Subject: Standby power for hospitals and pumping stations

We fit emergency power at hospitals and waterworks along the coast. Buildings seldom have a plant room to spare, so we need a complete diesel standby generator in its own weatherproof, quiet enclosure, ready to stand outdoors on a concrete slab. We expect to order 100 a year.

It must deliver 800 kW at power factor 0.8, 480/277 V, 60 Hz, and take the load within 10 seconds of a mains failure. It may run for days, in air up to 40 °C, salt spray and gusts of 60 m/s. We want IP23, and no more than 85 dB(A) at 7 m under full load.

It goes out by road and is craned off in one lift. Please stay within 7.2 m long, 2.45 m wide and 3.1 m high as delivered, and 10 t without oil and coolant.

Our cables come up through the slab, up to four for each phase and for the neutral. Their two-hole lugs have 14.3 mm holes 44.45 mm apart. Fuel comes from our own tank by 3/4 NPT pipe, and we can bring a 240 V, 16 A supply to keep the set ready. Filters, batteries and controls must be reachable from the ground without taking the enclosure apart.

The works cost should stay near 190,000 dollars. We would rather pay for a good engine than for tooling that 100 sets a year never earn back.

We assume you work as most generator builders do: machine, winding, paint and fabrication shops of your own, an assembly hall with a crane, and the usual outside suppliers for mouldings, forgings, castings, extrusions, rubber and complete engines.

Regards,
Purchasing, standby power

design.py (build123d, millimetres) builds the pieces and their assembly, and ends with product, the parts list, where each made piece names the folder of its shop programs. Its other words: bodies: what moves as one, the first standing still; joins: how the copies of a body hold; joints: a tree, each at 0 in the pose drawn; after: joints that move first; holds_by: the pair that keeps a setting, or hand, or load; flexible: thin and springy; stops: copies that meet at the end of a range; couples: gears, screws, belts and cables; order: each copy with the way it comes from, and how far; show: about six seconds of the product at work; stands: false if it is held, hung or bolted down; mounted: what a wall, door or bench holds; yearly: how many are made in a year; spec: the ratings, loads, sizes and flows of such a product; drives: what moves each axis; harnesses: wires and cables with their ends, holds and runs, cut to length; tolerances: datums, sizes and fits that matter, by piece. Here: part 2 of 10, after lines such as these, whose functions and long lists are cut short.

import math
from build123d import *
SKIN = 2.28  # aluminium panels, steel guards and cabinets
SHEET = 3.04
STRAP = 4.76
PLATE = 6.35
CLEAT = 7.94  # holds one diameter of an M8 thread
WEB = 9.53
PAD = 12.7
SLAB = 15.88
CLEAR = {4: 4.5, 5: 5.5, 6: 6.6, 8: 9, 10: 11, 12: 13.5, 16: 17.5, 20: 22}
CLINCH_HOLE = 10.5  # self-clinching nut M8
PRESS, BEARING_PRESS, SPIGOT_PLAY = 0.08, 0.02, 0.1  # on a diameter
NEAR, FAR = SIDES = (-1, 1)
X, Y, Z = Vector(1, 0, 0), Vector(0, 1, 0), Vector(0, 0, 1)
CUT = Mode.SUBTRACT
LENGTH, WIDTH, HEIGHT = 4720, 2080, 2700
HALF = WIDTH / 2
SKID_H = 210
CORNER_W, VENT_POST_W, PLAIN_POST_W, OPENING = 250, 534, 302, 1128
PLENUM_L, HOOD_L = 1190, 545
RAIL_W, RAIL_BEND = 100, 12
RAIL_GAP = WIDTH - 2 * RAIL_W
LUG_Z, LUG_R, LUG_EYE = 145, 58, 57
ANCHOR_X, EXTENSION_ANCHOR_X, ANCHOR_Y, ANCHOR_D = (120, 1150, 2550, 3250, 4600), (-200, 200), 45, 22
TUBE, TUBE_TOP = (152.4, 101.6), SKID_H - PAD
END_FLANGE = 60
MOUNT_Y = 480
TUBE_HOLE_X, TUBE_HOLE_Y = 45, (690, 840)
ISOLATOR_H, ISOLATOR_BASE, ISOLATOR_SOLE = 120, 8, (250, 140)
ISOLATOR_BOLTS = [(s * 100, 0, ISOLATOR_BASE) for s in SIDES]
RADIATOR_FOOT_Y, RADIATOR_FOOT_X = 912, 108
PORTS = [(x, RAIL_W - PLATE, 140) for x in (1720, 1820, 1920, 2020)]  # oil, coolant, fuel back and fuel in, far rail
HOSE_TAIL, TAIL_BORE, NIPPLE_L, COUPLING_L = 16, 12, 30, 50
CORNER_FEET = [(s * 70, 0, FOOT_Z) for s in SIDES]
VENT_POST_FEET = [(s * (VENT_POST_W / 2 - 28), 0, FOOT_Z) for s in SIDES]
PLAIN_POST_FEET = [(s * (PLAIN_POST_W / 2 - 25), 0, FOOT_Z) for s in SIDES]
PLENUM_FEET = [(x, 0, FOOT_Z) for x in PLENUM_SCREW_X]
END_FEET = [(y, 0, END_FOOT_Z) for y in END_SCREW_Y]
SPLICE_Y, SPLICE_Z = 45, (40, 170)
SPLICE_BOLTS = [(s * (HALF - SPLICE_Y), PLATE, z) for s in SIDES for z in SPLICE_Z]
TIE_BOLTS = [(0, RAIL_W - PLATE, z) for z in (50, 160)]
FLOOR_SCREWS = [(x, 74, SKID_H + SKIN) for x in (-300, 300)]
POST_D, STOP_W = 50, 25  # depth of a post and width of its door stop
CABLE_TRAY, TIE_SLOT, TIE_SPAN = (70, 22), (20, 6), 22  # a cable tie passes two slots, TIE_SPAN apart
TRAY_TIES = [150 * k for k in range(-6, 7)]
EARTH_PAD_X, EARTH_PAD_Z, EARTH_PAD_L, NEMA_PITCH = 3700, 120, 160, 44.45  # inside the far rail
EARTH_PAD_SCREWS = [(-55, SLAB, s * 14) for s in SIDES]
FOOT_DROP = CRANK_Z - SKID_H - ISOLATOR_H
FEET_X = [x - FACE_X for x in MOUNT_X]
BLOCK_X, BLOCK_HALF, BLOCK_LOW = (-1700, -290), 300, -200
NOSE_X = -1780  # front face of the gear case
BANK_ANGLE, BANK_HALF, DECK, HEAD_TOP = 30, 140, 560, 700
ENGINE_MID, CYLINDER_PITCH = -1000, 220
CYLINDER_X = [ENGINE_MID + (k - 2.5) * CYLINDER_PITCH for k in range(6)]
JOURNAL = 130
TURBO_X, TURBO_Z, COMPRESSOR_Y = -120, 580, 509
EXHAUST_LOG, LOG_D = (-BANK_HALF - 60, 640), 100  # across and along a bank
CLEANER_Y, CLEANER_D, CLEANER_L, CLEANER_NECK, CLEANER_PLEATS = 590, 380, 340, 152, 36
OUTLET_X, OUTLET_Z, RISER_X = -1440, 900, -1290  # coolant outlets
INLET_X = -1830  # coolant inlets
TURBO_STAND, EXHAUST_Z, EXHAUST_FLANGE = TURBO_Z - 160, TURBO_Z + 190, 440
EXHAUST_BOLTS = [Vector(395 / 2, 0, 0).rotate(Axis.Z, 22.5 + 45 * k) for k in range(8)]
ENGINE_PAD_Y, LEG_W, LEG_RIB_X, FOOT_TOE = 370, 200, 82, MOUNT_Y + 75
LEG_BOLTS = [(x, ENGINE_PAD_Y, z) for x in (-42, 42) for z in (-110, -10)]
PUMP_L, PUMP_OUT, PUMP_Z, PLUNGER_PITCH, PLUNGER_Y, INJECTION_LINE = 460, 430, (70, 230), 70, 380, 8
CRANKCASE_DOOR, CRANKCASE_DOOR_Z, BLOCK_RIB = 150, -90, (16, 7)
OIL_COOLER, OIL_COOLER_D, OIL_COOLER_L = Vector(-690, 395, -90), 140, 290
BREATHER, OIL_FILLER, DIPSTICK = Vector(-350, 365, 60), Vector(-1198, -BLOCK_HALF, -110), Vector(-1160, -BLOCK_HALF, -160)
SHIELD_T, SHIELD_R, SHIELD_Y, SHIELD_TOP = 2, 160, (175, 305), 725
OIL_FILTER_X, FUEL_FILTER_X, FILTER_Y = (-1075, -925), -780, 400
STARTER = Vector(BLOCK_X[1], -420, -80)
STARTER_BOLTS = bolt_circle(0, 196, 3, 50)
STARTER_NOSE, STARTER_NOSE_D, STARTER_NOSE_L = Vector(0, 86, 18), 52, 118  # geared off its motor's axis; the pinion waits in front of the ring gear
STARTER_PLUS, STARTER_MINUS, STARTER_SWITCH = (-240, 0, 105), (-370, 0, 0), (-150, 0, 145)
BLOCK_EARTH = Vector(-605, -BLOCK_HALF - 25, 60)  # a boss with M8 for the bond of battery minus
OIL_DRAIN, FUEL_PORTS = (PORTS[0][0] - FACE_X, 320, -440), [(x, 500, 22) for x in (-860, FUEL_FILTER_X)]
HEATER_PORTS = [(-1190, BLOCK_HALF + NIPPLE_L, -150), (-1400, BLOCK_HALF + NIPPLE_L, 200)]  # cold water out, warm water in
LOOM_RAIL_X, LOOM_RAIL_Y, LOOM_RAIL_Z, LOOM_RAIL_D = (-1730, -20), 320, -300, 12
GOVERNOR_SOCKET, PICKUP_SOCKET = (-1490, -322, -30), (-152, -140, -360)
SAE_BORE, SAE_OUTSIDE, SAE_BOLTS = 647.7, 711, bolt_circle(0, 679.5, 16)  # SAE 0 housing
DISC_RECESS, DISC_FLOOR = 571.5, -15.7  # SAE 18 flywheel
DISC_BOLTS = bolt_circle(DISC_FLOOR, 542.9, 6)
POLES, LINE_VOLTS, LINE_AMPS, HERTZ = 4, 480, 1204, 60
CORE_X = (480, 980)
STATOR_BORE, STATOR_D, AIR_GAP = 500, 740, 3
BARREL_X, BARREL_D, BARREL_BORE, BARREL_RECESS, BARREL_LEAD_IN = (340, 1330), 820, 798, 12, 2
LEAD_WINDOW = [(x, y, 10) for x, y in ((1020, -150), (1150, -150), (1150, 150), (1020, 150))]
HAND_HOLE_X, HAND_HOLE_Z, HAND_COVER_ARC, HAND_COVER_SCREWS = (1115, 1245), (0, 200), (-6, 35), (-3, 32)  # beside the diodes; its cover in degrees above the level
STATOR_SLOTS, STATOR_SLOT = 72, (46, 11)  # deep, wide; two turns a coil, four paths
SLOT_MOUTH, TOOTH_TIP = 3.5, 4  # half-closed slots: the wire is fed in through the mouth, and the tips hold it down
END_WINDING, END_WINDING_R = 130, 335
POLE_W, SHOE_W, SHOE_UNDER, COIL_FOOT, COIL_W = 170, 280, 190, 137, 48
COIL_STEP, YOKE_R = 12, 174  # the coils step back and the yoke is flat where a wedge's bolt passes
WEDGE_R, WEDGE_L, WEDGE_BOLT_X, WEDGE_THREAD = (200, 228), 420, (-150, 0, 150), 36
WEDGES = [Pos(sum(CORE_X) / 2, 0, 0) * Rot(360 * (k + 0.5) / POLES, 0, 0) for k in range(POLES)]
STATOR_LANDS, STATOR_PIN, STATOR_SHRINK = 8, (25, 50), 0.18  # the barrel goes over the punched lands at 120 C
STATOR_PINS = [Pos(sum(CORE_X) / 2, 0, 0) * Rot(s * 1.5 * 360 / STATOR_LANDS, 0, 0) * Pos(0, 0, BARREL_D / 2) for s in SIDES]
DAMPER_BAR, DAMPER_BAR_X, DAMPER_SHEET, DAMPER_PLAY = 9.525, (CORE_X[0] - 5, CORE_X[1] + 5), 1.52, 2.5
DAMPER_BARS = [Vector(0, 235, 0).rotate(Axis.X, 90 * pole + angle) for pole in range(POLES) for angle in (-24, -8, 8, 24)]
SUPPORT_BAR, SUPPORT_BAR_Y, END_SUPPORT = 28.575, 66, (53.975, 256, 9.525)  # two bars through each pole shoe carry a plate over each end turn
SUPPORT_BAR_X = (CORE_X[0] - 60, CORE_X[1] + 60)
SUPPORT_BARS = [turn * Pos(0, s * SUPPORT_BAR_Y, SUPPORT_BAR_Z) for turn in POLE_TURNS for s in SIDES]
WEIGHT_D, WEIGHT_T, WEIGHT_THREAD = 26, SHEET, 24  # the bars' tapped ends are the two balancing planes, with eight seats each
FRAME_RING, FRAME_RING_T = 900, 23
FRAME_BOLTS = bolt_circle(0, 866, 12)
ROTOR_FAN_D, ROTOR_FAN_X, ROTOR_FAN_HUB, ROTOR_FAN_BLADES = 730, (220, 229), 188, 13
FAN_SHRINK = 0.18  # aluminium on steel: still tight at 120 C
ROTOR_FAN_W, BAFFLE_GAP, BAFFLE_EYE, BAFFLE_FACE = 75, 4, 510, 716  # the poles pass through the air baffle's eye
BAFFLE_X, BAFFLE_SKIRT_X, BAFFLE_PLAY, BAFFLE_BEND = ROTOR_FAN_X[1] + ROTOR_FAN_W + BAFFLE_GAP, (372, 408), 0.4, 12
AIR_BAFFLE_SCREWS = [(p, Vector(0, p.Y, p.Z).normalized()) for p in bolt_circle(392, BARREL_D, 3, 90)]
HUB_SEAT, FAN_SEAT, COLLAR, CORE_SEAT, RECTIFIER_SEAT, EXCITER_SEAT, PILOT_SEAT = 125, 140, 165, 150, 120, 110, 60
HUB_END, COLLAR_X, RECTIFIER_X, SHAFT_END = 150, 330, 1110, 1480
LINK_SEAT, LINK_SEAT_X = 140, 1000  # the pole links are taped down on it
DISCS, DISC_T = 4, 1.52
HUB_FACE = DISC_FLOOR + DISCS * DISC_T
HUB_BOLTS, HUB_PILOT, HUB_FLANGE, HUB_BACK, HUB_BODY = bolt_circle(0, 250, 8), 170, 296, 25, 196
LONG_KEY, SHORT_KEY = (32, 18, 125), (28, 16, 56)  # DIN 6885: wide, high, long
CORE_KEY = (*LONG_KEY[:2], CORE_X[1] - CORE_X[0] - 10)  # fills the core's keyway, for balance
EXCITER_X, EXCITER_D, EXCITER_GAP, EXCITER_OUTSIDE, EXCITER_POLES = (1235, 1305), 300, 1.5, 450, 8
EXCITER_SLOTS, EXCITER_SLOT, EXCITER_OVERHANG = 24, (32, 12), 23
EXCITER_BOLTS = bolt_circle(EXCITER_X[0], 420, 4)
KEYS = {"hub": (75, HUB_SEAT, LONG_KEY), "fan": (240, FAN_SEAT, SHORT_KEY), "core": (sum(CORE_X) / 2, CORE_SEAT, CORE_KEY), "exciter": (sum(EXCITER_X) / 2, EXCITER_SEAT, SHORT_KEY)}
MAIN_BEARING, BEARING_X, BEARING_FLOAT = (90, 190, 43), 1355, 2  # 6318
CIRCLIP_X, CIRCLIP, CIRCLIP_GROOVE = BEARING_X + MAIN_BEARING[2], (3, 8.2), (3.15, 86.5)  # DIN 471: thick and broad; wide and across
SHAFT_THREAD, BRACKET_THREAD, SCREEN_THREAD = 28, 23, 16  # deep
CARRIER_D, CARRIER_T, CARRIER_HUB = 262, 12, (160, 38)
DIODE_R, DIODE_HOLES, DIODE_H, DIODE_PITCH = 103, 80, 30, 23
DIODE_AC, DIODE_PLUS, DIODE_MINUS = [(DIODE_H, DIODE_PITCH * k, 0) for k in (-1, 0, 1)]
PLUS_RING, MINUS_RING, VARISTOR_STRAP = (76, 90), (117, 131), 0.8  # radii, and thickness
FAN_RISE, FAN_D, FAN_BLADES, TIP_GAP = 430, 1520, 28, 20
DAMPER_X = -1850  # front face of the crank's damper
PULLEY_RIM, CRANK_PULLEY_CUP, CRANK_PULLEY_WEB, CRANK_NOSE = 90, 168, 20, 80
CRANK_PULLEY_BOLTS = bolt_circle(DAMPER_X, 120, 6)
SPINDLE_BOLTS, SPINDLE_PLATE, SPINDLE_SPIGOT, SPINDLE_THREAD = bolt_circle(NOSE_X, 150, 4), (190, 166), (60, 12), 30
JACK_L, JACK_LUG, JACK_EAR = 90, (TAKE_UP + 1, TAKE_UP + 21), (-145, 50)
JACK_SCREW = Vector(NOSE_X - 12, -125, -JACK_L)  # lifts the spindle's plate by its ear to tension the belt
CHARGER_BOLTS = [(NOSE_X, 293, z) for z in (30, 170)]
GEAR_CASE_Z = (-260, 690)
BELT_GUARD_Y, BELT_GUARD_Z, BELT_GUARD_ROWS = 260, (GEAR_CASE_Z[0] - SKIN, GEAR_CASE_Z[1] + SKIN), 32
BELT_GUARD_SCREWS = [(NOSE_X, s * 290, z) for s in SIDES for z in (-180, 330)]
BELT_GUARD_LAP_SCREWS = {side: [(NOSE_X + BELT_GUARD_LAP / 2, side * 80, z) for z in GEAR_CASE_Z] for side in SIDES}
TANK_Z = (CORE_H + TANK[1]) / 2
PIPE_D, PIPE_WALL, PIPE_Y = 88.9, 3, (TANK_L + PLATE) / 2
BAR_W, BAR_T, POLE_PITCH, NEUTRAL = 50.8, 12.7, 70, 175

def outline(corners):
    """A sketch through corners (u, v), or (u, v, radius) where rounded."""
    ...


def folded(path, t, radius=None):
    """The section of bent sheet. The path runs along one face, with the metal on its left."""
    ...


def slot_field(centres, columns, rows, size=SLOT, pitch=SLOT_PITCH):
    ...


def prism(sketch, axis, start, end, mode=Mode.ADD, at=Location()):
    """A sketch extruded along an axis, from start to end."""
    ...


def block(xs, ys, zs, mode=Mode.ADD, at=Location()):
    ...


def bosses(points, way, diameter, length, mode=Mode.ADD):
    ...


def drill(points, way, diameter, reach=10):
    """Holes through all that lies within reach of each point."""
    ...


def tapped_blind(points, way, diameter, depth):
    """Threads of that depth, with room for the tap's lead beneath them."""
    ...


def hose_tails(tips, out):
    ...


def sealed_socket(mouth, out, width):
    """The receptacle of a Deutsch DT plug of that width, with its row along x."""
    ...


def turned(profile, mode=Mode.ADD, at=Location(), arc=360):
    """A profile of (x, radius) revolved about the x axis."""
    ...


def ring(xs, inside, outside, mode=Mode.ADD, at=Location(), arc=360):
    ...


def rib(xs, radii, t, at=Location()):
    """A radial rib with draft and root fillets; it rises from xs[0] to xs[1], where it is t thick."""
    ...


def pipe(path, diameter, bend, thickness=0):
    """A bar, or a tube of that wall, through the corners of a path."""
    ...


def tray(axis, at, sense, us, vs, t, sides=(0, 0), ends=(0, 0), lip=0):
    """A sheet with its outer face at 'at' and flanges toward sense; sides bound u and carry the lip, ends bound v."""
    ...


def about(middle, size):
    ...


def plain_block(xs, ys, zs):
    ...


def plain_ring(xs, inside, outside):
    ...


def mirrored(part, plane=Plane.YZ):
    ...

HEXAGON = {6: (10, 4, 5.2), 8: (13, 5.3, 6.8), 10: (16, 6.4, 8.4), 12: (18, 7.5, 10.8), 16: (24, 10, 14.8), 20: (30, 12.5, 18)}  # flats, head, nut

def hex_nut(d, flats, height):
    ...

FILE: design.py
def make_clinch_nut():
    with BuildPart() as nut:
        bosses([(0, 0, 0)], Z, 12.7, 5.5)
        bosses([(0, 0, 0)], -Z, CLINCH_HOLE, 2.2)
        drill([(0, 0, 0)], Z, 8)
    return nut.part


def make_tapping_screw_6x16():
    with BuildPart() as screw:
        turned([(-16, 0), (-16, 0.65), (-11, 3.15), (0, 3.15), (0, 6), (5.2, 6, 2.5), (5.2, 0)], at=Rot(0, -90, 0))
        for turn in (0, 90):
            block(about(0, 6), about(0, 1.2), (2.5, 5.2), CUT, Rot(0, 0, turn))
    return screw.part


def sealing_screw(shank):  # its length counts from under the bonded washer
    with BuildPart() as screw:
        turned([(-16, 0), *shank, (0, 8), (2.5, 8), (2.5, 0)], at=Rot(0, -90, 0))
        with BuildSketch(Plane.XY.offset(2.5)):
            RegularPolygon(5, 6, major_radius=False)
        extrude(amount=5)
    return screw.part


def make_roof_screw_6x16():
    return sealing_screw([(-16, 0.65), (-11, 3.15), (0, 3.15)])


def make_roof_screw_m6x16():
    return sealing_screw([(-16, 3), (0, 3)])


def make_nut_m12():
    return hex_nut(12, HEXAGON[12][0], HEXAGON[12][2])


# ======================================================================== Skid

def rail(length):
    prism(folded([(0, 0), (RAIL_W, 0), (RAIL_W, SKID_H), (0, SKID_H)], PLATE, RAIL_BEND), "X", *about(0, length))


def skid_rail(side):
    def along(x):
        return side * (LENGTH / 2 - x)

    with BuildPart() as piece:
        rail(LENGTH - 2 * PLATE)
        drill([(along(x), ANCHOR_Y, 0) for x in ANCHOR_X], Z, ANCHOR_D)
        if side == FAR:
            drill([(along(x), y, z) for x, y, z in PORTS], Y, 35.2)
    return piece.part


def make_skid_rail_near():
    return skid_rail(NEAR)


def make_skid_rail_far():
    return skid_rail(FAR)


def skid_end(holes):
    with BuildPart() as end:
        tray("Y", 0, 1, about(0, RAIL_GAP - 16), (0, SKID_H), PLATE, ends=(END_FLANGE, END_FLANGE))
        block(about(0, WIDTH), (0, PLATE), (18, SKID_H - 18))
        for s in SIDES:  # ears that close the rails
            block((s * RAIL_GAP / 2, s * HALF), (0, PLATE), (0, SKID_H))
        if holes:
            drill(holes, Y, CLEAR[12])
    return end.part


def make_skid_end():
    return skid_end([])


def make_skid_end_drilled():
    return skid_end(SPLICE_BOLTS)


def rail_filler(front):
    """The room inside a rail, with its corners clipped to pass the bends."""
    back, top, clip = RAIL_W - PLATE, SKID_H - PLATE, RAIL_BEND + 2
    return outline([(front, PLATE), (back - clip, PLATE), (back, PLATE + clip), (back, top - clip), (back - clip, top), (front, top)])


def make_skid_gusset():
    with BuildPart() as gusset:
        prism(rail_filler(2), "X", *about(0, PLATE))
    return gusset.part


def make_lifting_lug():
    lean = math.asin(LUG_R / (LUG_Z - PLATE))
    with BuildPart() as lug:
        with BuildSketch(Plane.YZ):
            add(rail_filler(0))
            add(outline([(0, PLATE), (0, LUG_Z), (-LUG_R * math.cos(lean), LUG_Z - LUG_R * math.sin(lean))]))
            with Locations((0, LUG_Z)):
                Circle(LUG_R)
                Circle(LUG_EYE / 2, mode=CUT)
        extrude(amount=SLAB / 2, both=True)
    return lug.part


def box_section(width, height, t):
    with BuildSketch() as section:
        RectangleRounded(width, height, 2 * t)
        RectangleRounded(width - 2 * t, height - 2 * t, t, mode=CUT)
    return section.sketch


def make_cross_tube():
    with BuildPart() as tube:
        prism(box_section(*TUBE, STRAP), "Y", *about(0, RAIL_GAP))
        drill([(a * TUBE_HOLE_X, b * y, TUBE[1] / 2) for a in SIDES for b in SIDES for y in TUBE_HOLE_Y], Z, CLEAR[12])  # room for the bolts' tips
    return tube.part


def make_isolator_pad():  # its tail takes the bolts of a cabinet, the battery tray or the heater
    lands = [y - MOUNT_Y for y in TUBE_HOLE_Y]
    with BuildPart() as pad:
        with BuildSketch():
            RectangleRounded(*ISOLATOR_SOLE, 10)
            Rectangle(50, lands[-1], align=(Align.CENTER, Align.MIN))
            with Locations(*[(0, y) for y in lands]):
                RectangleRounded(2 * TUBE_HOLE_X + 40, 40, 10)
        extrude(amount=-PAD)
        drill(ISOLATOR_BOLTS, Z, 12, 30)
        drill([(s * TUBE_HOLE_X, y, 0) for s in SIDES for y in lands], Z, 10, 15)
    return pad.part


def make_radiator_pad():
    with BuildPart() as pad:
        block(about(0, 260), (RAIL_W, RAIL_W + 75), (TUBE_TOP, SKID_H))
        drill([(x, HALF - RADIATOR_FOOT_Y, SKID_H) for x in about(0, 2 * RADIATOR_FOOT_X)], Z, 12, 20)
    return pad.part


def cleat(length, holes):
    with BuildPart() as angle:
        prism(folded([(SKIN, holes[0][2] + 20), (SKIN, SKID_H), (END_FLANGE, SKID_H)], CLEAT), "X", *about(0, length))
        drill(holes, Y, 8, 15)
    return angle.part


def make_corner_cleat():
    return cleat(CORNER_W - 60, CORNER_FEET)


def make_vent_post_cleat():
    return cleat(VENT_POST_W - 24, VENT_POST_FEET)


def make_plain_post_cleat():
    return cleat(PLAIN_POST_W - 24, PLAIN_POST_FEET)


def make_plenum_cleat():
    return cleat(PLENUM_L - 200, PLENUM_FEET)


def make_end_cleat():
    return cleat(1600, END_FEET)


def make_threshold():
    face = POST_D - SKIN
    with BuildPart() as angle:
        prism(folded([(face, SKID_H + STOP_W + 5), (face, SKID_H), (80, SKID_H)], SHEET), "X", *about(0, OPENING - 2 * STOP_W - 12))
    return angle.part


def make_rail_coupling():
    with BuildPart() as coupling:
        bosses([(0, 0, 0)], Z, 44, 20)
        bosses([(0, 0, 0)], -Z, 35, 25)
        bosses([(0, 0, 0)], -Z, HOSE_TAIL, COUPLING_L)
        drill([(0, 0, 0)], Z, TAIL_BORE, COUPLING_L)
        bosses([(0, 0, 0)], Z, 24, 20, CUT)
    return coupling.part


def tie_slots(centres, turn=90):
    """A pair of slots astride each centre, for a bundle that runs along v, or unturned along u."""
    return Sketch([Pos(centre) * Rot(0, 0, turn) * face for centre in centres for face in slot_field([(0, 0)], 1, 2, TIE_SLOT, (0, TIE_SPAN)).faces()])


def make_cable_tray():
    width, depth = CABLE_TRAY
    with BuildPart() as piece:
        tray("Z", 0, 1, about(0, width), about(0, RAIL_GAP), SKIN, (depth, depth))
        prism(tie_slots([(0, y) for y in TRAY_TIES]), "Z", 0, SKIN, CUT)
    return piece.part


def make_earth_pad():  # a NEMA two-hole pad for the site's electrode, and M8 for the bonds to earth bar and frame
    with BuildPart() as pad:
        block(about(0, EARTH_PAD_L), (0, SLAB), about(0, BAR_W))
        drill([(NEMA_PITCH * k, 0, 0) for k in range(2)], Y, 12, 20)
        drill(EARTH_PAD_SCREWS, Y, 8, 20)
    return pad.part


def make_extension_rail():
    with BuildPart() as piece:
        rail(PLENUM_L - 3 * PLATE)
        drill(TIE_BOLTS, Y, CLEAR[12])
        drill(FLOOR_SCREWS, Z, 6)
        drill([(x, ANCHOR_Y, 0) for x in EXTENSION_ANCHOR_X], Z, ANCHOR_D)
    return piece.part


def make_extension_end_plate():
    with BuildPart() as plate:
        block(about(0, PLATE), (0, RAIL_W), (0, SKID_H))
        drill([(0, SPLICE_Y, z) for z in SPLICE_Z], X, CLEAR[12])
    return plate.part


def make_extension_tie():  # the plenum floor lies on it
    with BuildPart() as tie:
        tray("X", -35, 1, about(0, RAIL_GAP), (15, SKID_H), SHEET, (65, 65), (40, 40))
        drill([(0, s * RAIL_GAP / 2, z) for s in SIDES for _, _, z in TIE_BOLTS], Y, CLEAR[12])
    return tie.part


# ======================================================================== Engine, bought whole, and its mounts

def bank(side):
    return Rot(-side * BANK_ANGLE, 0, 0)


def on_bank(across, along):
    """(y, z) of a place on the far bank."""
    p = Vector(0, across, along).rotate(Axis.X, -BANK_ANGLE)
    return p.Y, p.Z


def both_sides(half):
    return outline(half + [(-y, *rest) for y, *rest in half[::-1]])


def pad_holes(x, side):
    return [(x + u, side * y, z) for u, y, z in LEG_BOLTS]


def engine_pads(x, root):
    for s in SIDES:
        block(about(x, LEG_W), (s * root, s * ENGINE_PAD_Y), (-150, 30))
        drill(pad_holes(x, s), Y, 20, 35)


def filter_seats():
    return [(x, s * FILTER_Y, 0) for s in SIDES for x in (*OIL_FILTER_X, FUEL_FILTER_X)]


def injection_pump():  # with its governor actuator, its drive and a line to each cylinder
    low, top = PUMP_Z
    with BuildPart() as pump:
        prism(outline([(BLOCK_HALF, low), (PUMP_OUT, low, 30), (PUMP_OUT, top, 12), (BLOCK_HALF, top)]), "X", *about(0, PUMP_L))
        block(about(0, PUMP_L - 70), (PUMP_OUT, PUMP_OUT + 6), (low + 60, top - 25))  # tappet cover
        bosses([(PUMP_L / 2, 368, 150)], X, 125, 130)
        bosses([(-PUMP_L / 2, 368, 130)], -X, 70, 110)
        for k, cylinder in enumerate(CYLINDER_X):
            x, head, level = (k - 2.5) * PLUNGER_PITCH, cylinder - ENGINE_MID, top + 105 - 16 * abs(k - 2.5)
            bosses([(x, PLUNGER_Y, top)], Z, 30, 35)
            pipe([(x, PLUNGER_Y, top), (x, PLUNGER_Y, level), (head, PUMP_OUT + 20, level), (head, PUMP_OUT + 20, top + 190)], INJECTION_LINE, 20)
    return pump.part


def lifting_eye(x, y, z):
    prism(outline([(y - 50, z - 30), (y + 50, z - 30), (y + 42, z + 120, 38), (y - 42, z + 120, 38)]), "X", *about(x, 22))
    drill([(x, y, z + 76)], X, 42, 12)


def oil_services():  # cooler and breather on the far side, filler and dipstick on the near one
    r, end = OIL_COOLER_D / 2, OIL_COOLER_L
    with BuildPart() as fittings:
        turned([(0, 0), (0, r + 10, 10), (30, r + 10), (30, r), (end - 30, r), (end - 30, r + 10), (end, r + 10, 10), (end, 0)], at=Pos(OIL_COOLER))
        bosses([OIL_COOLER + X * x for x in (60, end - 60)], -Y, 50, OIL_COOLER.Y - BLOCK_HALF)
        turned([(-520, 13), (-520, 16), (0, 16), (20, 50), (170, 50, 15), (170, 0), (0, 0), (0, 13)], at=Pos(BREATHER) * Rot(0, -90, 0))
        bosses([BREATHER + Z * 110], -Y, 50, BREATHER.Y - BLOCK_HALF)
        cap, handle = OIL_FILLER + (0, -85, 110), DIPSTICK + (0, -200, 130)
        pipe([OIL_FILLER, OIL_FILLER - Y * 85, cap], 40, 45)
        bosses([cap], Z, 54, 20)
        pipe([DIPSTICK, DIPSTICK - Y * 140, handle], 10, 60)
        ring(about(0, 12), 0, 40, at=Pos(handle))
        drill([handle], X, 26)
    return fittings.part


def thermostat_housing():  # jacket water on the near side, aftercooler water on the far side
    bosses([(RISER_X, 0, OUTLET_Z)], -Z, 90, OUTLET_Z - on_bank(-BANK_HALF, 360)[1] + 1)
    bosses([(RISER_X, -PIPE_Y, OUTLET_Z)], Y, 100, 2 * PIPE_Y)
    for s in SIDES:
        turned([(80, 0), (80, PIPE_D / 2 - 5), (0, PIPE_D / 2 - 5), (0, PIPE_D / 2), (85, PIPE_D / 2), (85, 72, 12), (220, 72, 12), (220, 0)], at=Pos(OUTLET_X, s * PIPE_Y, OUTLET_Z))


def cylinder_heads():  # the six of one bank, with the aftercooler in their inlet manifold
    with BuildPart() as head:
        block(about(0, CYLINDER_PITCH - 6), about(0, 2 * BANK_HALF), (DECK, HEAD_TOP))
        chamfer(head.edges().filter_by(Axis.Z), 16)
        prism(both_sides([(93, -115, 35), (93, 115, 35)]), "Z", HEAD_TOP, HEAD_TOP + 90)  # rocker cover
        chamfer(head.faces().sort_by(Axis.Z)[-1].edges(), 18)
        bosses([(0, s * 50, HEAD_TOP + 90) for s in SIDES], Z, 22, 10)
    with BuildPart() as row:
        prism(outline([(BANK_HALF, 575), (290, 575, 30), (290, 715, 30), (BANK_HALF, 715, 14)]), "X", *about(0, 6 * CYLINDER_PITCH))
        for x in CYLINDER_X:
            block(about(x - ENGINE_MID, 14), (280, 298), (605, 685))
        add([Pos(x - ENGINE_MID, 0, 0) * head.part for x in CYLINDER_X])
    return row.part


def oil_pan():  # with its drain valve, and the rail that the loom is tied to
    front, rear = LOOM_RAIL_X
    prism(both_sides([(275, BLOCK_LOW), (250, -500, 50)]), "X", BLOCK_X[0] + 30, BLOCK_X[1] - 30)
    block(BLOCK_X, about(0, 2 * BLOCK_HALF + 16), (BLOCK_LOW - 12, BLOCK_LOW))
    bosses([Vector(OIL_DRAIN) - Y * NIPPLE_L], -Y, 30, 50)
    hose_tails([OIL_DRAIN], Y)
    pipe([(x, s * LOOM_RAIL_Y, LOOM_RAIL_Z) for x, s in ((rear, NEAR), (front, NEAR), (front, FAR), (front + 190, FAR))], LOOM_RAIL_D, 70)
    for x, s in [(front + 180, FAR), *[(front + 180 + 400 * k, NEAR) for k in range(4)]]:
        block(about(x, 6), (s * 260, s * LOOM_RAIL_Y), about(LOOM_RAIL_Z, LOOM_RAIL_D - 2))


def make_engine_block():  # with heads, pumps, oil pan and thermostats
    pump, heads, services = injection_pump(), cylinder_heads(), oil_services()
    web = plain_block(about(0, BLOCK_RIB[0]), about(0, 2 * (BLOCK_HALF + BLOCK_RIB[1])), (BLOCK_LOW, 260))
    with BuildPart() as piece:
        prism(both_sides([(BLOCK_HALF, BLOCK_LOW), (BLOCK_HALF, 240), on_bank(BANK_HALF, DECK), on_bank(-BANK_HALF, DECK), on_bank(-BANK_HALF, 360)]), "X", *BLOCK_X)
        block(BLOCK_X, about(0, 2 * BLOCK_HALF + 16), (BLOCK_LOW, BLOCK_LOW + 25))
        add([Pos(x + CYLINDER_PITCH / 2, 0, 0) * web for x in CYLINDER_X[1:5]])
        engine_pads(FEET_X[0], BLOCK_HALF)
        add([Pos(ENGINE_MID, 0, 0) * Rot(0, 0, turn) * pump for turn in (0, 180)])
        add([Pos(ENGINE_MID, 0, 0) * Rot(0, 0, turn) * bank(FAR) * heads for turn in (0, 180)])
        for s in SIDES:
            lifting_eye(BLOCK_X[1] - 25, s * 320, 430)
        add(services)
        thermostat_housing()
        oil_pan()
        block((-190, 30), about(0, 46), (10, 200), at=Pos(GOVERNOR_SOCKET))  # engine controller
        sealed_socket(GOVERNOR_SOCKET, -Z, 16)
        for s in SIDES:
            block((-1150, -720), (s * BLOCK_HALF, s * 470), (0, 45))  # filter head
            bosses([(x, s * BLOCK_HALF, CRANKCASE_DOOR_Z) for x in CYLINDER_X[2:5]], Y * s, CRANKCASE_DOOR, 12)
        hose_tails(FUEL_PORTS + HEATER_PORTS, Y)
        drill(filter_seats(), Z, 20, 25)
        bosses([BLOCK_EARTH], Y, 24, -BLOCK_EARTH.Y)
        drill([BLOCK_EARTH], Y, 8, 20)
        drill([(ENGINE_MID, 0, 0)], X, JOURNAL, 800)
    return piece.part


def make_engine_flywheel_housing():
    with BuildPart() as housing:
        ring((BLOCK_X[1], 0), JOURNAL + 1, SAE_OUTSIDE)
        engine_pads(FEET_X[1], 300)
        bosses([STARTER], X, 230, 40)
        bosses([STARTER + STARTER_NOSE], X, STARTER_NOSE_D + 18, STARTER_NOSE_L)
        block((BLOCK_X[1], TURBO_X + 70), about(0, 200), (320, TURBO_STAND))  # stand of the turbochargers
        block(about(0, 26), (18, 46), (-14, 35), at=Pos(PICKUP_SOCKET))  # speed pickup
        sealed_socket(PICKUP_SOCKET, -Y, 11)
        ring((-200, 0), 0, SAE_BORE, CUT)
        drill(SAE_BOLTS + [STARTER + p for p in STARTER_BOLTS], X, 12, 28)
        bosses([STARTER + STARTER_NOSE], X, STARTER_NOSE_D + 0.1, STARTER_NOSE_L + 40, CUT)
    return housing.part


def make_engine_crankshaft():  # with flywheel, ring gear and damper
    r, rim = JOURNAL / 2 - 0.05, DISC_FLOOR + 8
    with BuildPart() as crank:
        turned([(DAMPER_X - 10, 0), (DAMPER_X - 10, CRANK_NOSE / 2), (DAMPER_X, CRANK_NOSE / 2), (DAMPER_X, 210, 6), (NOSE_X - 10, 210, 6), (NOSE_X - 10, 80), (NOSE_X - 0.2, 80), (NOSE_X - 0.2, r),
                (-199.8, r), (-199.8, 110), (-170, 110), (-170, 319), (-135, 319), (-135, 308), (rim, 308), (rim, DISC_RECESS / 2), (DISC_FLOOR, DISC_RECESS / 2), (DISC_FLOOR, 170), (-60, 170), (-60, 0)])
        bosses(DISC_BOLTS, -X, 16, 35, CUT)
        bosses(CRANK_PULLEY_BOLTS, X, 12, 28, CUT)
    return crank.part


def spindle_holes():
    return [p + Z * FAN_RISE for p in SPINDLE_BOLTS]


def make_engine_gear_case():  # with the fan bracket and both coolant pumps
    low = FAN_RISE - TANK_Z
    with BuildPart() as case:
        prism(both_sides([(320, GEAR_CASE_Z[0], 30), (320, 400), (BELT_GUARD_Y, 480), (BELT_GUARD_Y, GEAR_CASE_Z[1], 20)]), "X", NOSE_X, BLOCK_X[0])
        for s in SIDES:
            block((-1740, BLOCK_X[0]), (s * 300, s * PIPE_Y), (-235, -65))
            turned([(-1740, 0), (-1740, 95), (-1570, 95, 30), (-1570, 45), (-1540, 45), (-1540, 0)], at=Pos(0, s * PIPE_Y, -150))
            pipe([(-1650, s * PIPE_Y, -200), (-1650, s * PIPE_Y, low), (INLET_X, s * PIPE_Y, low)], PIPE_D, 90)
            drill([(INLET_X, s * PIPE_Y, low)], X, PIPE_D - 10, 80)
        lifting_eye(NOSE_X + 45, 0, GEAR_CASE_Z[1])
        block((-14, 12), about(0, 40), JACK_LUG, at=Pos(JACK_SCREW + Z * FAN_RISE))
        drill([JACK_SCREW + Z * (FAN_RISE + sum(JACK_LUG) / 2)], Z, 12)
        drill([(NOSE_X, 0, 0)], X, JOURNAL + 1, 90)
        drill(spindle_holes(), X, 16, 32)
        drill(BELT_GUARD_SCREWS, X, 8, 20)
        drill(BELT_GUARD_LAP_SCREWS[NEAR] + BELT_GUARD_LAP_SCREWS[FAR], Z, 8, 20)
        drill(CHARGER_BOLTS, X, 12, 28)
    return case.part


def make_engine_exhaust_manifold():  # both logs, both turbines and their common outlet
    log, port = EXHAUST_LOG
    with BuildPart() as manifold:
        for s in SIDES:
            y, z = on_bank(log, port)
            bosses([(CYLINDER_X[0] - 50, s * y, z)], X, LOG_D, TURBO_X - CYLINDER_X[0] + 20)
            for x in CYLINDER_X:
                block(about(x, 76), (s * log, -s * BANK_HALF), about(port, 64), at=bank(s))
            turned([(0, 0), (0, 95), (125, 95), (125, 150, 45), (290, 150, 45), (290, 60), (COMPRESSOR_Y - 70, 60), (COMPRESSOR_Y - 70, 0)], at=Pos(TURBO_X, 0, TURBO_Z) * Rot(0, 0, 90 * s))
        upright = Pos(TURBO_X, 0, 0) * Rot(0, -90, 0)
        turned([(TURBO_STAND, 0), (TURBO_STAND, 60), (TURBO_Z - 100, 110), (TURBO_Z + 80, 110), (EXHAUST_Z - 30, 160), (EXHAUST_Z - 22, 160), (EXHAUST_Z - 22, EXHAUST_FLANGE / 2), (EXHAUST_Z, EXHAUST_FLANGE / 2), (EXHAUST_Z, 0)], at=upright)
        turned([(TURBO_Z - 80, 0), (TURBO_Z - 80, 90), (TURBO_Z + 80, 100), (EXHAUST_Z - 30, 150), (EXHAUST_Z, 150), (EXHAUST_Z, 0)], CUT, upright)
        drill([p + (TURBO_X, 0, EXHAUST_Z) for p in EXHAUST_BOLTS], Z, 16, 22)
    return manifold.part


def make_engine_heat_shield():  # a cover over the logs, and a drum round each turbine
    (inner, outer), r, t, front = SHIELD_Y, SHIELD_R, SHIELD_T, CYLINDER_X[0] - 60
    log_y, log_z = on_bank(*EXHAUST_LOG)
    with BuildPart() as shield:
        prism(both_sides([(185, SHIELD_TOP - t), (212, SHIELD_TOP - 30), (212 + t, SHIELD_TOP - 29), (186, SHIELD_TOP)]), "X", front, TURBO_X - 50)
        drill([(TURBO_X, 0, SHIELD_TOP)], Z, 2 * r)
        drill([(TURBO_X, 0, TURBO_Z)], Y, 2 * r - t, outer)
        bosses([(x, s * log_y, log_z) for x in CYLINDER_X[::5] for s in SIDES], Z, 20, SHIELD_TOP + 6 - log_z)
        for s in SIDES:
            turned([(inner, r - t), (inner, r), (outer, r, 30), (outer, 60), (outer - t, 60), (outer - t, r - t, 30 - t)], at=Pos(TURBO_X, 0, TURBO_Z) * Rot(0, 0, 90 * s))
        bosses([(front, s * log_y, log_z) for s in SIDES], X, LOG_D, TURBO_X - front, CUT)
        bosses([(TURBO_X, s * log_y, log_z) for s in SIDES], -X, LOG_D + 10, r + 1, CUT)
        drill([(RISER_X, 0, SHIELD_TOP)], Z, 110)
    return shield.part


def make_engine_compressor():  # cold side of a turbocharger, with its pipe to the aftercooler
    drop = on_bank(215, 645)[1] - TURBO_Z
    with BuildPart() as compressor:
        turned([(-70, 0), (-70, 140, 50), (70, 140, 50), (70, 76), (130, 76), (130, 68), (40, 68), (40, 0)], at=Rot(0, 0, 90))
        bosses([(0, 0, drop)], -X, 100, TURBO_X - ENGINE_MID - 3 * CYLINDER_PITCH)
    return compressor.part


def make_engine_compressor_near():
    return mirrored(make_engine_compressor(), Plane.XZ)


def make_air_cleaner():  # an open pleated element between two caps
    r, neck, end = CLEANER_D / 2, CLEANER_NECK / 2, CLEANER_L
    pleats = [Vector(r - (8, 26)[k % 2], 0, 0).rotate(Axis.Z, 180 * k / CLEANER_PLEATS) for k in range(2 * CLEANER_PLEATS)]
    with BuildPart() as cleaner:
        turned([(0, neck), (0, neck + 8), (50, neck + 8), (50, r), (70, r), (70, neck)])
        prism(outline([(p.X, p.Y) for p in pleats]), "X", 70, end - 20)
        turned([(end - 20, 0), (end - 20, r), (end, r, 10), (end, 0)])
        ring((70, end - 20), 0, CLEANER_D - 110, CUT)
    return cleaner.part


def spin_on_filter(diameter, length):
    with BuildPart() as can:
        turned([(-20, 0), (-20, 10), (0, 10), (0, diameter / 2), (length, diameter / 2, 15), (length, 0)], at=Rot(0, 90, 0))
    return can.part


def make_oil_filter():
    return spin_on_filter(120, 260)


def make_fuel_filter():
    return spin_on_filter(95, 200)


def make_starter():
    with BuildPart() as starter:
        turned([(0, 0), (0, 112), (-15, 112), (-15, 72), (-370, 72, 20), (-370, 0)])
        bosses([STARTER_NOSE], X, STARTER_NOSE_D, STARTER_NOSE_L)
        bosses([(-70, 0, 95)], -X, 70, 170)
        bosses([STARTER_PLUS, STARTER_MINUS], -X, 12, 25)
        bosses([STARTER_SWITCH], -Z, 36, 25)  # magnetic switch
        bosses([STARTER_SWITCH], Z, 5, 10)
        drill(STARTER_BOLTS, X, CLEAR[12], 16)
    return starter.part


def make_engine_leg():
    with BuildPart() as leg:
        prism(folded([(ENGINE_PAD_Y, 30), (ENGINE_PAD_Y, -FOOT_DROP), (FOOT_TOE, -FOOT_DROP)], PAD), "X", *about(0, LEG_W))
        drill(LEG_BOLTS, Y, CLEAR[20], 20)
        drill([(0, MOUNT_Y, -FOOT_DROP)], Z, CLEAR[20], 20)
    return leg.part


def make_engine_leg_rib():
    y, z = ENGINE_PAD_Y + PAD, PAD - FOOT_DROP
    with BuildPart() as rib:
        prism(outline([(y, z + 25), (y + 25, z), (MOUNT_Y + 65, z), (MOUNT_Y + 65, z + 25), (y + 20, 20), (y, 20)]), "X", *about(0, WEB))
    return rib.part


def make_isolator():
    with BuildPart() as isolator:
        with BuildSketch():
            RectangleRounded(*ISOLATOR_SOLE, 25)
        extrude(amount=ISOLATOR_BASE)
        turned([(0, 0), (0, 60), (55, 60), (55, 50), (70, 50), (70, 68), (ISOLATOR_H, 68, 8), (ISOLATOR_H, 0)], at=Rot(0, -90, 0))
        drill(ISOLATOR_BOLTS, Z, CLEAR[12], 11)
        drill([(0, 0, ISOLATOR_H)], Z, 20, 35)
    return isolator.part


# ======================================================================== Alternator

def keyway_size(seat, key):
    """Its width, and how far it reaches from the axis."""
    return key[0] + 0.05, seat / 2 + 0.4 * key[1] + 0.3


def keyway(seat, key, xs):
    width, reach = keyway_size(seat, key)
    block(xs, about(0, width), (0, reach), CUT)


def key_place(x, seat, key):
    return Pos(x, 0, seat / 2 - 0.6 * key[1])


def parallel_key(size):
    with BuildPart() as key:
        with BuildSketch():
            SlotOverall(size[2], size[0])
        extrude(amount=size[1])
    return key.part


def make_long_key():
    return parallel_key(LONG_KEY)


def make_core_key():
    return parallel_key(CORE_KEY)


def make_short_key():
    return parallel_key(SHORT_KEY)


def shaft_steps():
    """Where each diameter of the shaft starts."""
    return [(0, HUB_SEAT + PRESS), (HUB_END, FAN_SEAT + FAN_SHRINK), (COLLAR_X, COLLAR), (CORE_X[0], CORE_SEAT + PRESS), (LINK_SEAT_X, LINK_SEAT), (RECTIFIER_X, RECTIFIER_SEAT + PRESS),
            (EXCITER_X[0], EXCITER_SEAT + PRESS), (BEARING_X, MAIN_BEARING[0] + BEARING_PRESS), (BEARING_X + MAIN_BEARING[2] + 32, PILOT_SEAT - 0.03), (SHAFT_END, 0)]

def make_rotor_shaft():  # a lead-in on each outer corner, and a grinding relief at each shoulder
    steps, profile = shaft_steps(), [(0, 0)]
    for (_, before), (start, d), (end, after) in zip([(0, 0), *steps], steps, steps[1:]):
        r = d / 2
        profile += [(start, r - 1), (start + 2, r)] if before < d else [(start, r - 1, 0.8), (start + 2, r - 1), (start + 4, r)]
        profile += [(end - 2, r), (end, r - 1)] if after < d else [(end - 4, r), (end - 2, r - 1), (end, r - 1, 0.8)]
    with BuildPart() as shaft:
        turned(profile + [(SHAFT_END, 0)])
        ring((CIRCLIP_X, CIRCLIP_X + CIRCLIP_GROOVE[0]), CIRCLIP_GROOVE[1], COLLAR, CUT)
        for x, seat, key in KEYS.values():
            add(key_place(x, seat, key) * parallel_key(key), mode=CUT)
        tapped_blind([(SHAFT_END, 0, 0)], -X, 12, SHAFT_THREAD)
    return shaft.part


def make_coupling_hub():
    nose, bore, pilot = DISC_FLOOR + 1, HUB_SEAT / 2, (HUB_PILOT - SPIGOT_PLAY) / 2
    with BuildPart() as hub:
        turned([(nose, bore), (nose, pilot - 0.5), (nose + 0.5, pilot), (HUB_FACE, pilot), (HUB_FACE, HUB_FLANGE / 2, 2), (HUB_BACK, HUB_FLANGE / 2), (HUB_BACK, HUB_BODY / 2, 10),
                (HUB_END, HUB_BODY / 2), (HUB_END, bore + 1), (HUB_END - 2, bore)])
        drill(HUB_BOLTS, X, 20, 26)
        keyway(HUB_SEAT, LONG_KEY, (DISC_FLOOR, HUB_END))
    return hub.part


def make_coupling_disc():  # SAE 18
    with BuildPart() as disc:
        ring((0, DISC_T), HUB_PILOT, DISC_RECESS - 0.1)
        drill(DISC_BOLTS, X, 16.7, 20)
        drill(HUB_BOLTS, X, 20.5)
    return disc.part


def make_disc_clamp_ring():
    with BuildPart() as piece:
        ring((-PLATE, 0), 200, 296)
        drill(HUB_BOLTS, X, 21)
    return piece.part


def rotor_fan_casting():
    (back, face), r, hub, bore = ROTOR_FAN_X, ROTOR_FAN_D / 2, ROTOR_FAN_HUB / 2, FAN_SEAT / 2
    tip = face + ROTOR_FAN_W
    for k in range(ROTOR_FAN_BLADES):
        rib((face, tip), (210, r), 4.5, Rot(360 * k / ROTOR_FAN_BLADES, 0, 0))
    turned([(back, 215), (tip, 235, 10), (tip, r - 8, 5), (back, r - 4)], Mode.INTERSECT)
    turned([(HUB_END, bore), (HUB_END, hub + 1.5), (back, hub + 4, 4), (back, r), (face, r), (face, hub + 4, 12), (COLLAR_X, hub), (COLLAR_X, bore + 1), (COLLAR_X - 2, bore)])


def make_rotor_fan():  # held between the shaft's collar and the coupling hub
    with BuildPart() as fan:
        rotor_fan_casting()
        keyway(FAN_SEAT, SHORT_KEY, (HUB_END, COLLAR_X))
    return fan.part


def rotor_lamination(xs, bore=CORE_SEAT, pole=POLE_W):
    with BuildPart() as stack:
        with BuildSketch(Plane.YZ.offset(xs[0])):
            Rectangle(2 * COIL_FOOT - 10, 2 * COIL_FOOT - 10)
            Rectangle(2 * YOKE_R, 2 * YOKE_R, rotation=45, mode=Mode.INTERSECT)
            with PolarLocations(SHOE_UNDER, POLES):
                Rectangle(SHOE_UNDER, pole, align=(Align.MAX, Align.CENTER))
                Rectangle(80, SHOE_W, align=(Align.MIN, Align.CENTER))
            Circle(STATOR_BORE / 2 - AIR_GAP, mode=Mode.INTERSECT)
            Circle(bore / 2, mode=CUT)
            with Locations(*[(p.Y, p.Z) for p in DAMPER_BARS]):
                Circle(DAMPER_BAR / 2 + 0.05, mode=CUT)
            with Locations(*[(place.position.Y, place.position.Z) for place in SUPPORT_BARS]):
                Circle(SUPPORT_BAR / 2 + 0.05, mode=CUT)
        extrude(amount=xs[1] - xs[0])
        keyway(CORE_SEAT, CORE_KEY, xs)
    return stack.part


def wedge_seats(place):
    return [(place * Pos(x, 0, YOKE_R)).position for x in WEDGE_BOLT_X]


def make_rotor_core():
    with BuildPart() as core:
        add(rotor_lamination(CORE_X))
        for place in WEDGES:
            tapped_blind(wedge_seats(place), -place.z_axis.direction, 12, WEDGE_THREAD)
    return core.part


def make_damper_end_sheet():  # the bars carry it, clear of the shaft's collar and of the coils
    return rotor_lamination((0, DAMPER_SHEET), COLLAR + 2 * DAMPER_PLAY, POLE_W - 2 * DAMPER_PLAY)


def make_damper_bar():
    return plain_ring(DAMPER_BAR_X, 0, DAMPER_BAR)


def make_coil_support_bar():  # 360 MPa at a quarter over speed
    with BuildPart() as bar:
        ring(SUPPORT_BAR_X, 0, SUPPORT_BAR)
        for s, x in zip(SIDES, SUPPORT_BAR_X):
            tapped_blind([(x, 0, 0)], X * -s, 8, WEIGHT_THREAD)
    return bar.part


def make_coil_end_support():  # an end turn bears on it with 24 kN, and with 37 at a quarter over speed
    return plain_block(*[about(0, size) for size in END_SUPPORT])


def make_balance_weight():  # size and seat are found on the balancing machine; as drawn, the two offset the keyways
    return plain_ring((0, WEIGHT_T), CLEAR[8], WEIGHT_D)


def pole_coil(length, width, build, zs, step=0):
    with BuildPart() as coil:
        with BuildSketch(Plane.XY.offset(zs[0])):
            RectangleRounded(length + 2 * build, width + 2 * build, build + 4)
            RectangleRounded(length, width, 4, mode=CUT)
        extrude(amount=zs[1] - zs[0])
        if step:
            chamfer(coil.faces().sort_by(Axis.Z)[0].outer_wire().edges(), step)
    return coil.part


def make_field_coil():  # 120 turns, drawn in one with the aramid sheet that parts it from pole, wedges and end supports
    return pole_coil(CORE_X[1] - CORE_X[0] + 12, POLE_W, COIL_W, (COIL_FOOT, SHOE_UNDER), COIL_STEP)


def wedge_section():
    apex = math.sqrt(2) * (POLE_W / 2 + COIL_W)
    return [(s * (r - apex), r) for s in SIDES for r in WEDGE_R[::s]]


def make_coil_wedge():  # keeps the sides of two field coils from bowing out at speed
    with BuildPart() as wedge:
        prism(outline(wedge_section()), "X", *about(0, WEDGE_L))
        drill([(x, 0, WEDGE_R[0]) for x in WEDGE_BOLT_X], Z, CLEAR[12], 30)
    return wedge.part


def radial_slots(count, radii, width):
    with BuildSketch() as slots:
        with PolarLocations(sum(radii) / 2, count):
            Rectangle(radii[1] - radii[0], width)
    return slots.sketch


def slot_winding(slots, xs, overhang, radii, corner):
    with BuildPart() as winding:
        prism(slots, "X", *xs)
        for s, x in zip(SIDES, xs):
            turned([(x, radii[0]), (x + s * overhang, radii[0], corner), (x + s * overhang, radii[1], corner), (x, radii[1])])
    return winding.part


def stator_slots():
    return radial_slots(STATOR_SLOTS, (STATOR_BORE / 2 + TOOTH_TIP, STATOR_BORE / 2 + STATOR_SLOT[0]), STATOR_SLOT[1])


def stator_lamination():  # the lands bear in the barrel; air passes between them
    r = STATOR_BORE / 2
    with BuildPart() as core:
        with BuildSketch(Plane.YZ.offset(CORE_X[0])):
            Circle(STATOR_D / 2)
            with PolarLocations(STATOR_D / 2, STATOR_LANDS, 180 / STATOR_LANDS):
                Rectangle(80, 50)
            Circle((BARREL_BORE + STATOR_SHRINK) / 2, mode=Mode.INTERSECT)
            Circle(r, mode=CUT)
            add(stator_slots(), mode=CUT)
            add(radial_slots(STATOR_SLOTS, (r - 1, r + TOOTH_TIP + 1), SLOT_MOUTH), mode=CUT)
        extrude(amount=CORE_X[1] - CORE_X[0])
    return core.part


def stator_pin_holes():
    r, depth = STATOR_PIN[0] / 2, STATOR_PIN[1] + 3
    for place in STATOR_PINS:
        turned([(-1, 0), (-1, r), (depth, r), (depth, r - 0.2), (depth + 0.6 * (r - 0.2), 0)], CUT, place * Rot(0, 90, 0))


def make_stator_core():
    with BuildPart() as core:
        add(stator_lamination())
        stator_pin_holes()
    return core.part


def make_stator_pin():  # takes the short-circuit torque
    with BuildPart() as pin:
        bosses([(0, 0, 0)], Z, *STATOR_PIN)
    return pin.part


def make_stator_winding():  # star, 277 V a phase, two-thirds pitch, class H; drawn in one with its aramid slot liners and top sticks
    return slot_winding(stator_slots(), (CORE_X[0] - 15, CORE_X[1] + 15), END_WINDING - 15, (STATOR_BORE / 2 + 3, END_WINDING_R), 20)


def exciter_slots():
    return radial_slots(EXCITER_SLOTS, (EXCITER_D / 2 - EXCITER_SLOT[0], EXCITER_D / 2 - TOOTH_TIP), EXCITER_SLOT[1])


def exciter_lamination(bore):
    r = EXCITER_D / 2
    with BuildPart() as core:
        ring(EXCITER_X, bore, EXCITER_D)
        prism(exciter_slots(), "X", *EXCITER_X, CUT)
        prism(radial_slots(EXCITER_SLOTS, (r - TOOTH_TIP - 1, r + 1), SLOT_MOUTH), "X", *EXCITER_X, CUT)
        keyway(EXCITER_SEAT, SHORT_KEY, EXCITER_X)
    return core.part


def make_exciter_rotor_core():
    return exciter_lamination(EXCITER_SEAT)


def make_exciter_rotor_winding():  # drawn in one with its slot liners and the glass bands round its end turns
    r = EXCITER_D / 2
    return slot_winding(exciter_slots(), (EXCITER_X[0] - 3, EXCITER_X[1] + 3), EXCITER_OVERHANG - 3, (r - 42, r - 3), 6)


def make_exciter_field_core():
    with BuildPart() as core:
        ring(EXCITER_X, EXCITER_OUTSIDE - 60, EXCITER_OUTSIDE)
        prism(radial_slots(EXCITER_POLES, (140, 200), 70), "X", *EXCITER_X)
        ring(EXCITER_X, 0, EXCITER_D + 2 * EXCITER_GAP, CUT)
        drill(EXCITER_BOLTS, X, CLEAR[10], 80)
    return core.part


def make_exciter_field_coil():  # 150 turns
    return pole_coil(EXCITER_X[1] - EXCITER_X[0] + 8, 70, 16, (156, 184))


def diode_places():
    return [Rot(120 * k, 0, 0) * Pos(RECTIFIER_X + CARRIER_T, 0, DIODE_R) for k in range(3)]


def make_rectifier_carrier():
    x, bore, hub, end = RECTIFIER_X, RECTIFIER_SEAT / 2, CARRIER_HUB[0] / 2, RECTIFIER_X + CARRIER_HUB[1]
    with BuildPart() as carrier:
        turned([(x + 2, bore), (x, bore + 1), (x, CARRIER_D / 2), (x + CARRIER_T, CARRIER_D / 2), (x + CARRIER_T, hub, 4), (end - 1, hub), (end, hub - 1), (end, bore)])
        drill([(place * Pos(0, y, 0)).position for place in diode_places() for y in about(0, DIODE_HOLES)], X, 6, 13)
    return carrier.part


def make_diode_module():  # 94 x 34, holes at 80, terminals at 23
    with BuildPart() as module:
        block((0, 6), about(0, 94), about(0, 34))
        block((6, DIODE_H - 2), about(0, 66), about(0, 34))
        bosses([DIODE_AC, DIODE_PLUS, DIODE_MINUS], -X, 12, 2)
        bosses([DIODE_AC], X, 5, 8)
        drill([DIODE_PLUS, DIODE_MINUS], X, 5)
        drill([(0, y, 0) for y in about(0, DIODE_HOLES)], X, 6.4)
    return module.part


def rectifier_ring(radii, terminal):
    """Joins the like poles of the three modules; as a closed hoop it carries its own centrifugal load."""
    holes = [(place * Pos(terminal)).position for place in diode_places()]
    x, reach = holes[0].X, math.hypot(holes[0].Y, holes[0].Z)
    with BuildPart() as link:
        with BuildSketch(Plane.YZ.offset(x)):
            Circle(radii[1])
            Circle(radii[0], mode=CUT)
            for p in holes:
                with Locations(Rot(0, 0, math.degrees(math.atan2(p.Z, p.Y))) * Pos((reach + sum(radii) / 2) / 2, 0)):
                    SlotCenterToCenter(abs(reach - sum(radii) / 2), 13)
        extrude(amount=DAMPER_SHEET)
        drill(holes, X, CLEAR[5])
    return link.part


def make_rectifier_plus_ring():
    return rectifier_ring(PLUS_RING, DIODE_PLUS)


def make_rectifier_minus_ring():
    return rectifier_ring(MINUS_RING, DIODE_MINUS)


def make_varistor():
    middle = Pos((Vector(DIODE_PLUS) + DIODE_MINUS) / 2)
    with BuildPart() as varistor:
        block((0, VARISTOR_STRAP), about(0, DIODE_PITCH + 10), about(0, 10), at=middle)
        block((0, 24), about(0, 8), about(0, 24), at=middle)
        drill([DIODE_PLUS, DIODE_MINUS], X, CLEAR[5])
    return varistor.part


def bearing_ring(size, outer):
    bore, outside, width = size
    race = bore + 0.32 * (outside - bore)
    with BuildPart() as piece:
        ring((0, width), *((race + 0.6, outside) if outer else (bore, race)), at=Rot(0, -90, 0))
    return piece.part


def make_main_bearing_inner():
    return bearing_ring(MAIN_BEARING, False)


def make_main_bearing_outer():
    return bearing_ring(MAIN_BEARING, True)


def make_bearing_circlip():
    (t, breadth), r = CIRCLIP, CIRCLIP_GROOVE[1] / 2
    with BuildPart() as circlip:
        with BuildSketch(Plane.YZ):
            with Locations((0, -breadth / 4)):
                Circle(r + 0.75 * breadth)
            with Locations([(s * 7, r + breadth / 2) for s in SIDES]):  # eyes for the pliers
                Circle(5)
                Circle(1.75, mode=CUT)
            Circle(r, mode=CUT)
            Rectangle(6, 2 * r, align=(Align.CENTER, Align.MIN), mode=CUT)
        extrude(amount=t)
    return circlip.part


def hand_hole():
    (front, rear), (low, high) = HAND_HOLE_X, HAND_HOLE_Z
    return [(front, low, 20), (rear, low, 20), (rear, high, 20), (front, high, 20)]


def hand_cover_screws(radius):
    return [(Vector(sum(HAND_HOLE_X) / 2, -radius, 0).rotate(Axis.X, -a), -Y.rotate(Axis.X, -a)) for a in HAND_COVER_SCREWS]


def make_stator_barrel():  # rolled, and bored after welding; the core stops on the step
    front, r = BARREL_X[0], BARREL_BORE / 2
    with BuildPart() as barrel:
        ring(BARREL_X, BARREL_D - 2 * PAD, BARREL_D)
        turned([(front, 0), (front, r + BARREL_LEAD_IN), (front + BARREL_LEAD_IN, r), (CORE_X[1], r), (CORE_X[1], 0)], CUT)
        ring((BARREL_X[1] - BARREL_RECESS, BARREL_X[1]), 0, BARREL_BORE, CUT)
        prism(outline(LEAD_WINDOW), "Z", 300, BARREL_D, CUT)
        prism(outline(hand_hole()), "Y", -BARREL_D, -300, CUT)
        for p, way in hand_cover_screws(BARREL_D / 2):
            drill([p], way, 8, 20)
        for p, way in AIR_BAFFLE_SCREWS:
            drill([p], way, CLEAR[6], 20)
        stator_pin_holes()
    return barrel.part


def air_baffle_line():
    """(x, radius) of the side toward the fan, from the eye to the rim."""
    skirt = (BARREL_BORE - BAFFLE_PLAY) / 2
    return [(BAFFLE_X, BAFFLE_EYE / 2), (BAFFLE_X, BAFFLE_FACE / 2), *[(x, skirt) for x in BAFFLE_SKIRT_X]]


def make_air_baffle():  # shrouds the fan, so that it draws through the bore and through the ducts behind the core
    with BuildPart() as baffle:
        revolve(folded(air_baffle_line()[::-1], SHEET, BAFFLE_BEND), Axis.X)
        for p, way in AIR_BAFFLE_SCREWS:
            drill([p], way, 6, 20)
    return baffle.part


def make_diode_cover():  # the rotor is barred round to bring each module behind it
    low, high = HAND_COVER_ARC
    with BuildPart() as cover:
        ring((HAND_HOLE_X[0] - 12, HAND_HOLE_X[1] + 12), BARREL_D, BARREL_D + 2 * SKIN, at=Rot(180 - high, 0, 0), arc=high - low)
        for p, way in hand_cover_screws(BARREL_D / 2):
            drill([p], way, CLEAR[8])
    return cover.part


def frame_ring_plate(t):
    with BuildPart() as plate:
        ring((FRAME_RING_T - t, FRAME_RING_T), BARREL_D, FRAME_RING)
        prism(outline([(-60, 430), (60, 430), (40, 520, 30), (-40, 520, 30)]), "X", FRAME_RING_T - t, FRAME_RING_T)  # lifting eye
        drill([(0, 0, 478)], X, 40, 30)
    return plate.part


def make_frame_ring():  # faced after welding
    with BuildPart() as piece:
        add(frame_ring_plate(FRAME_RING_T))
        drill(FRAME_BOLTS, X, 12, 30)
    return piece.part
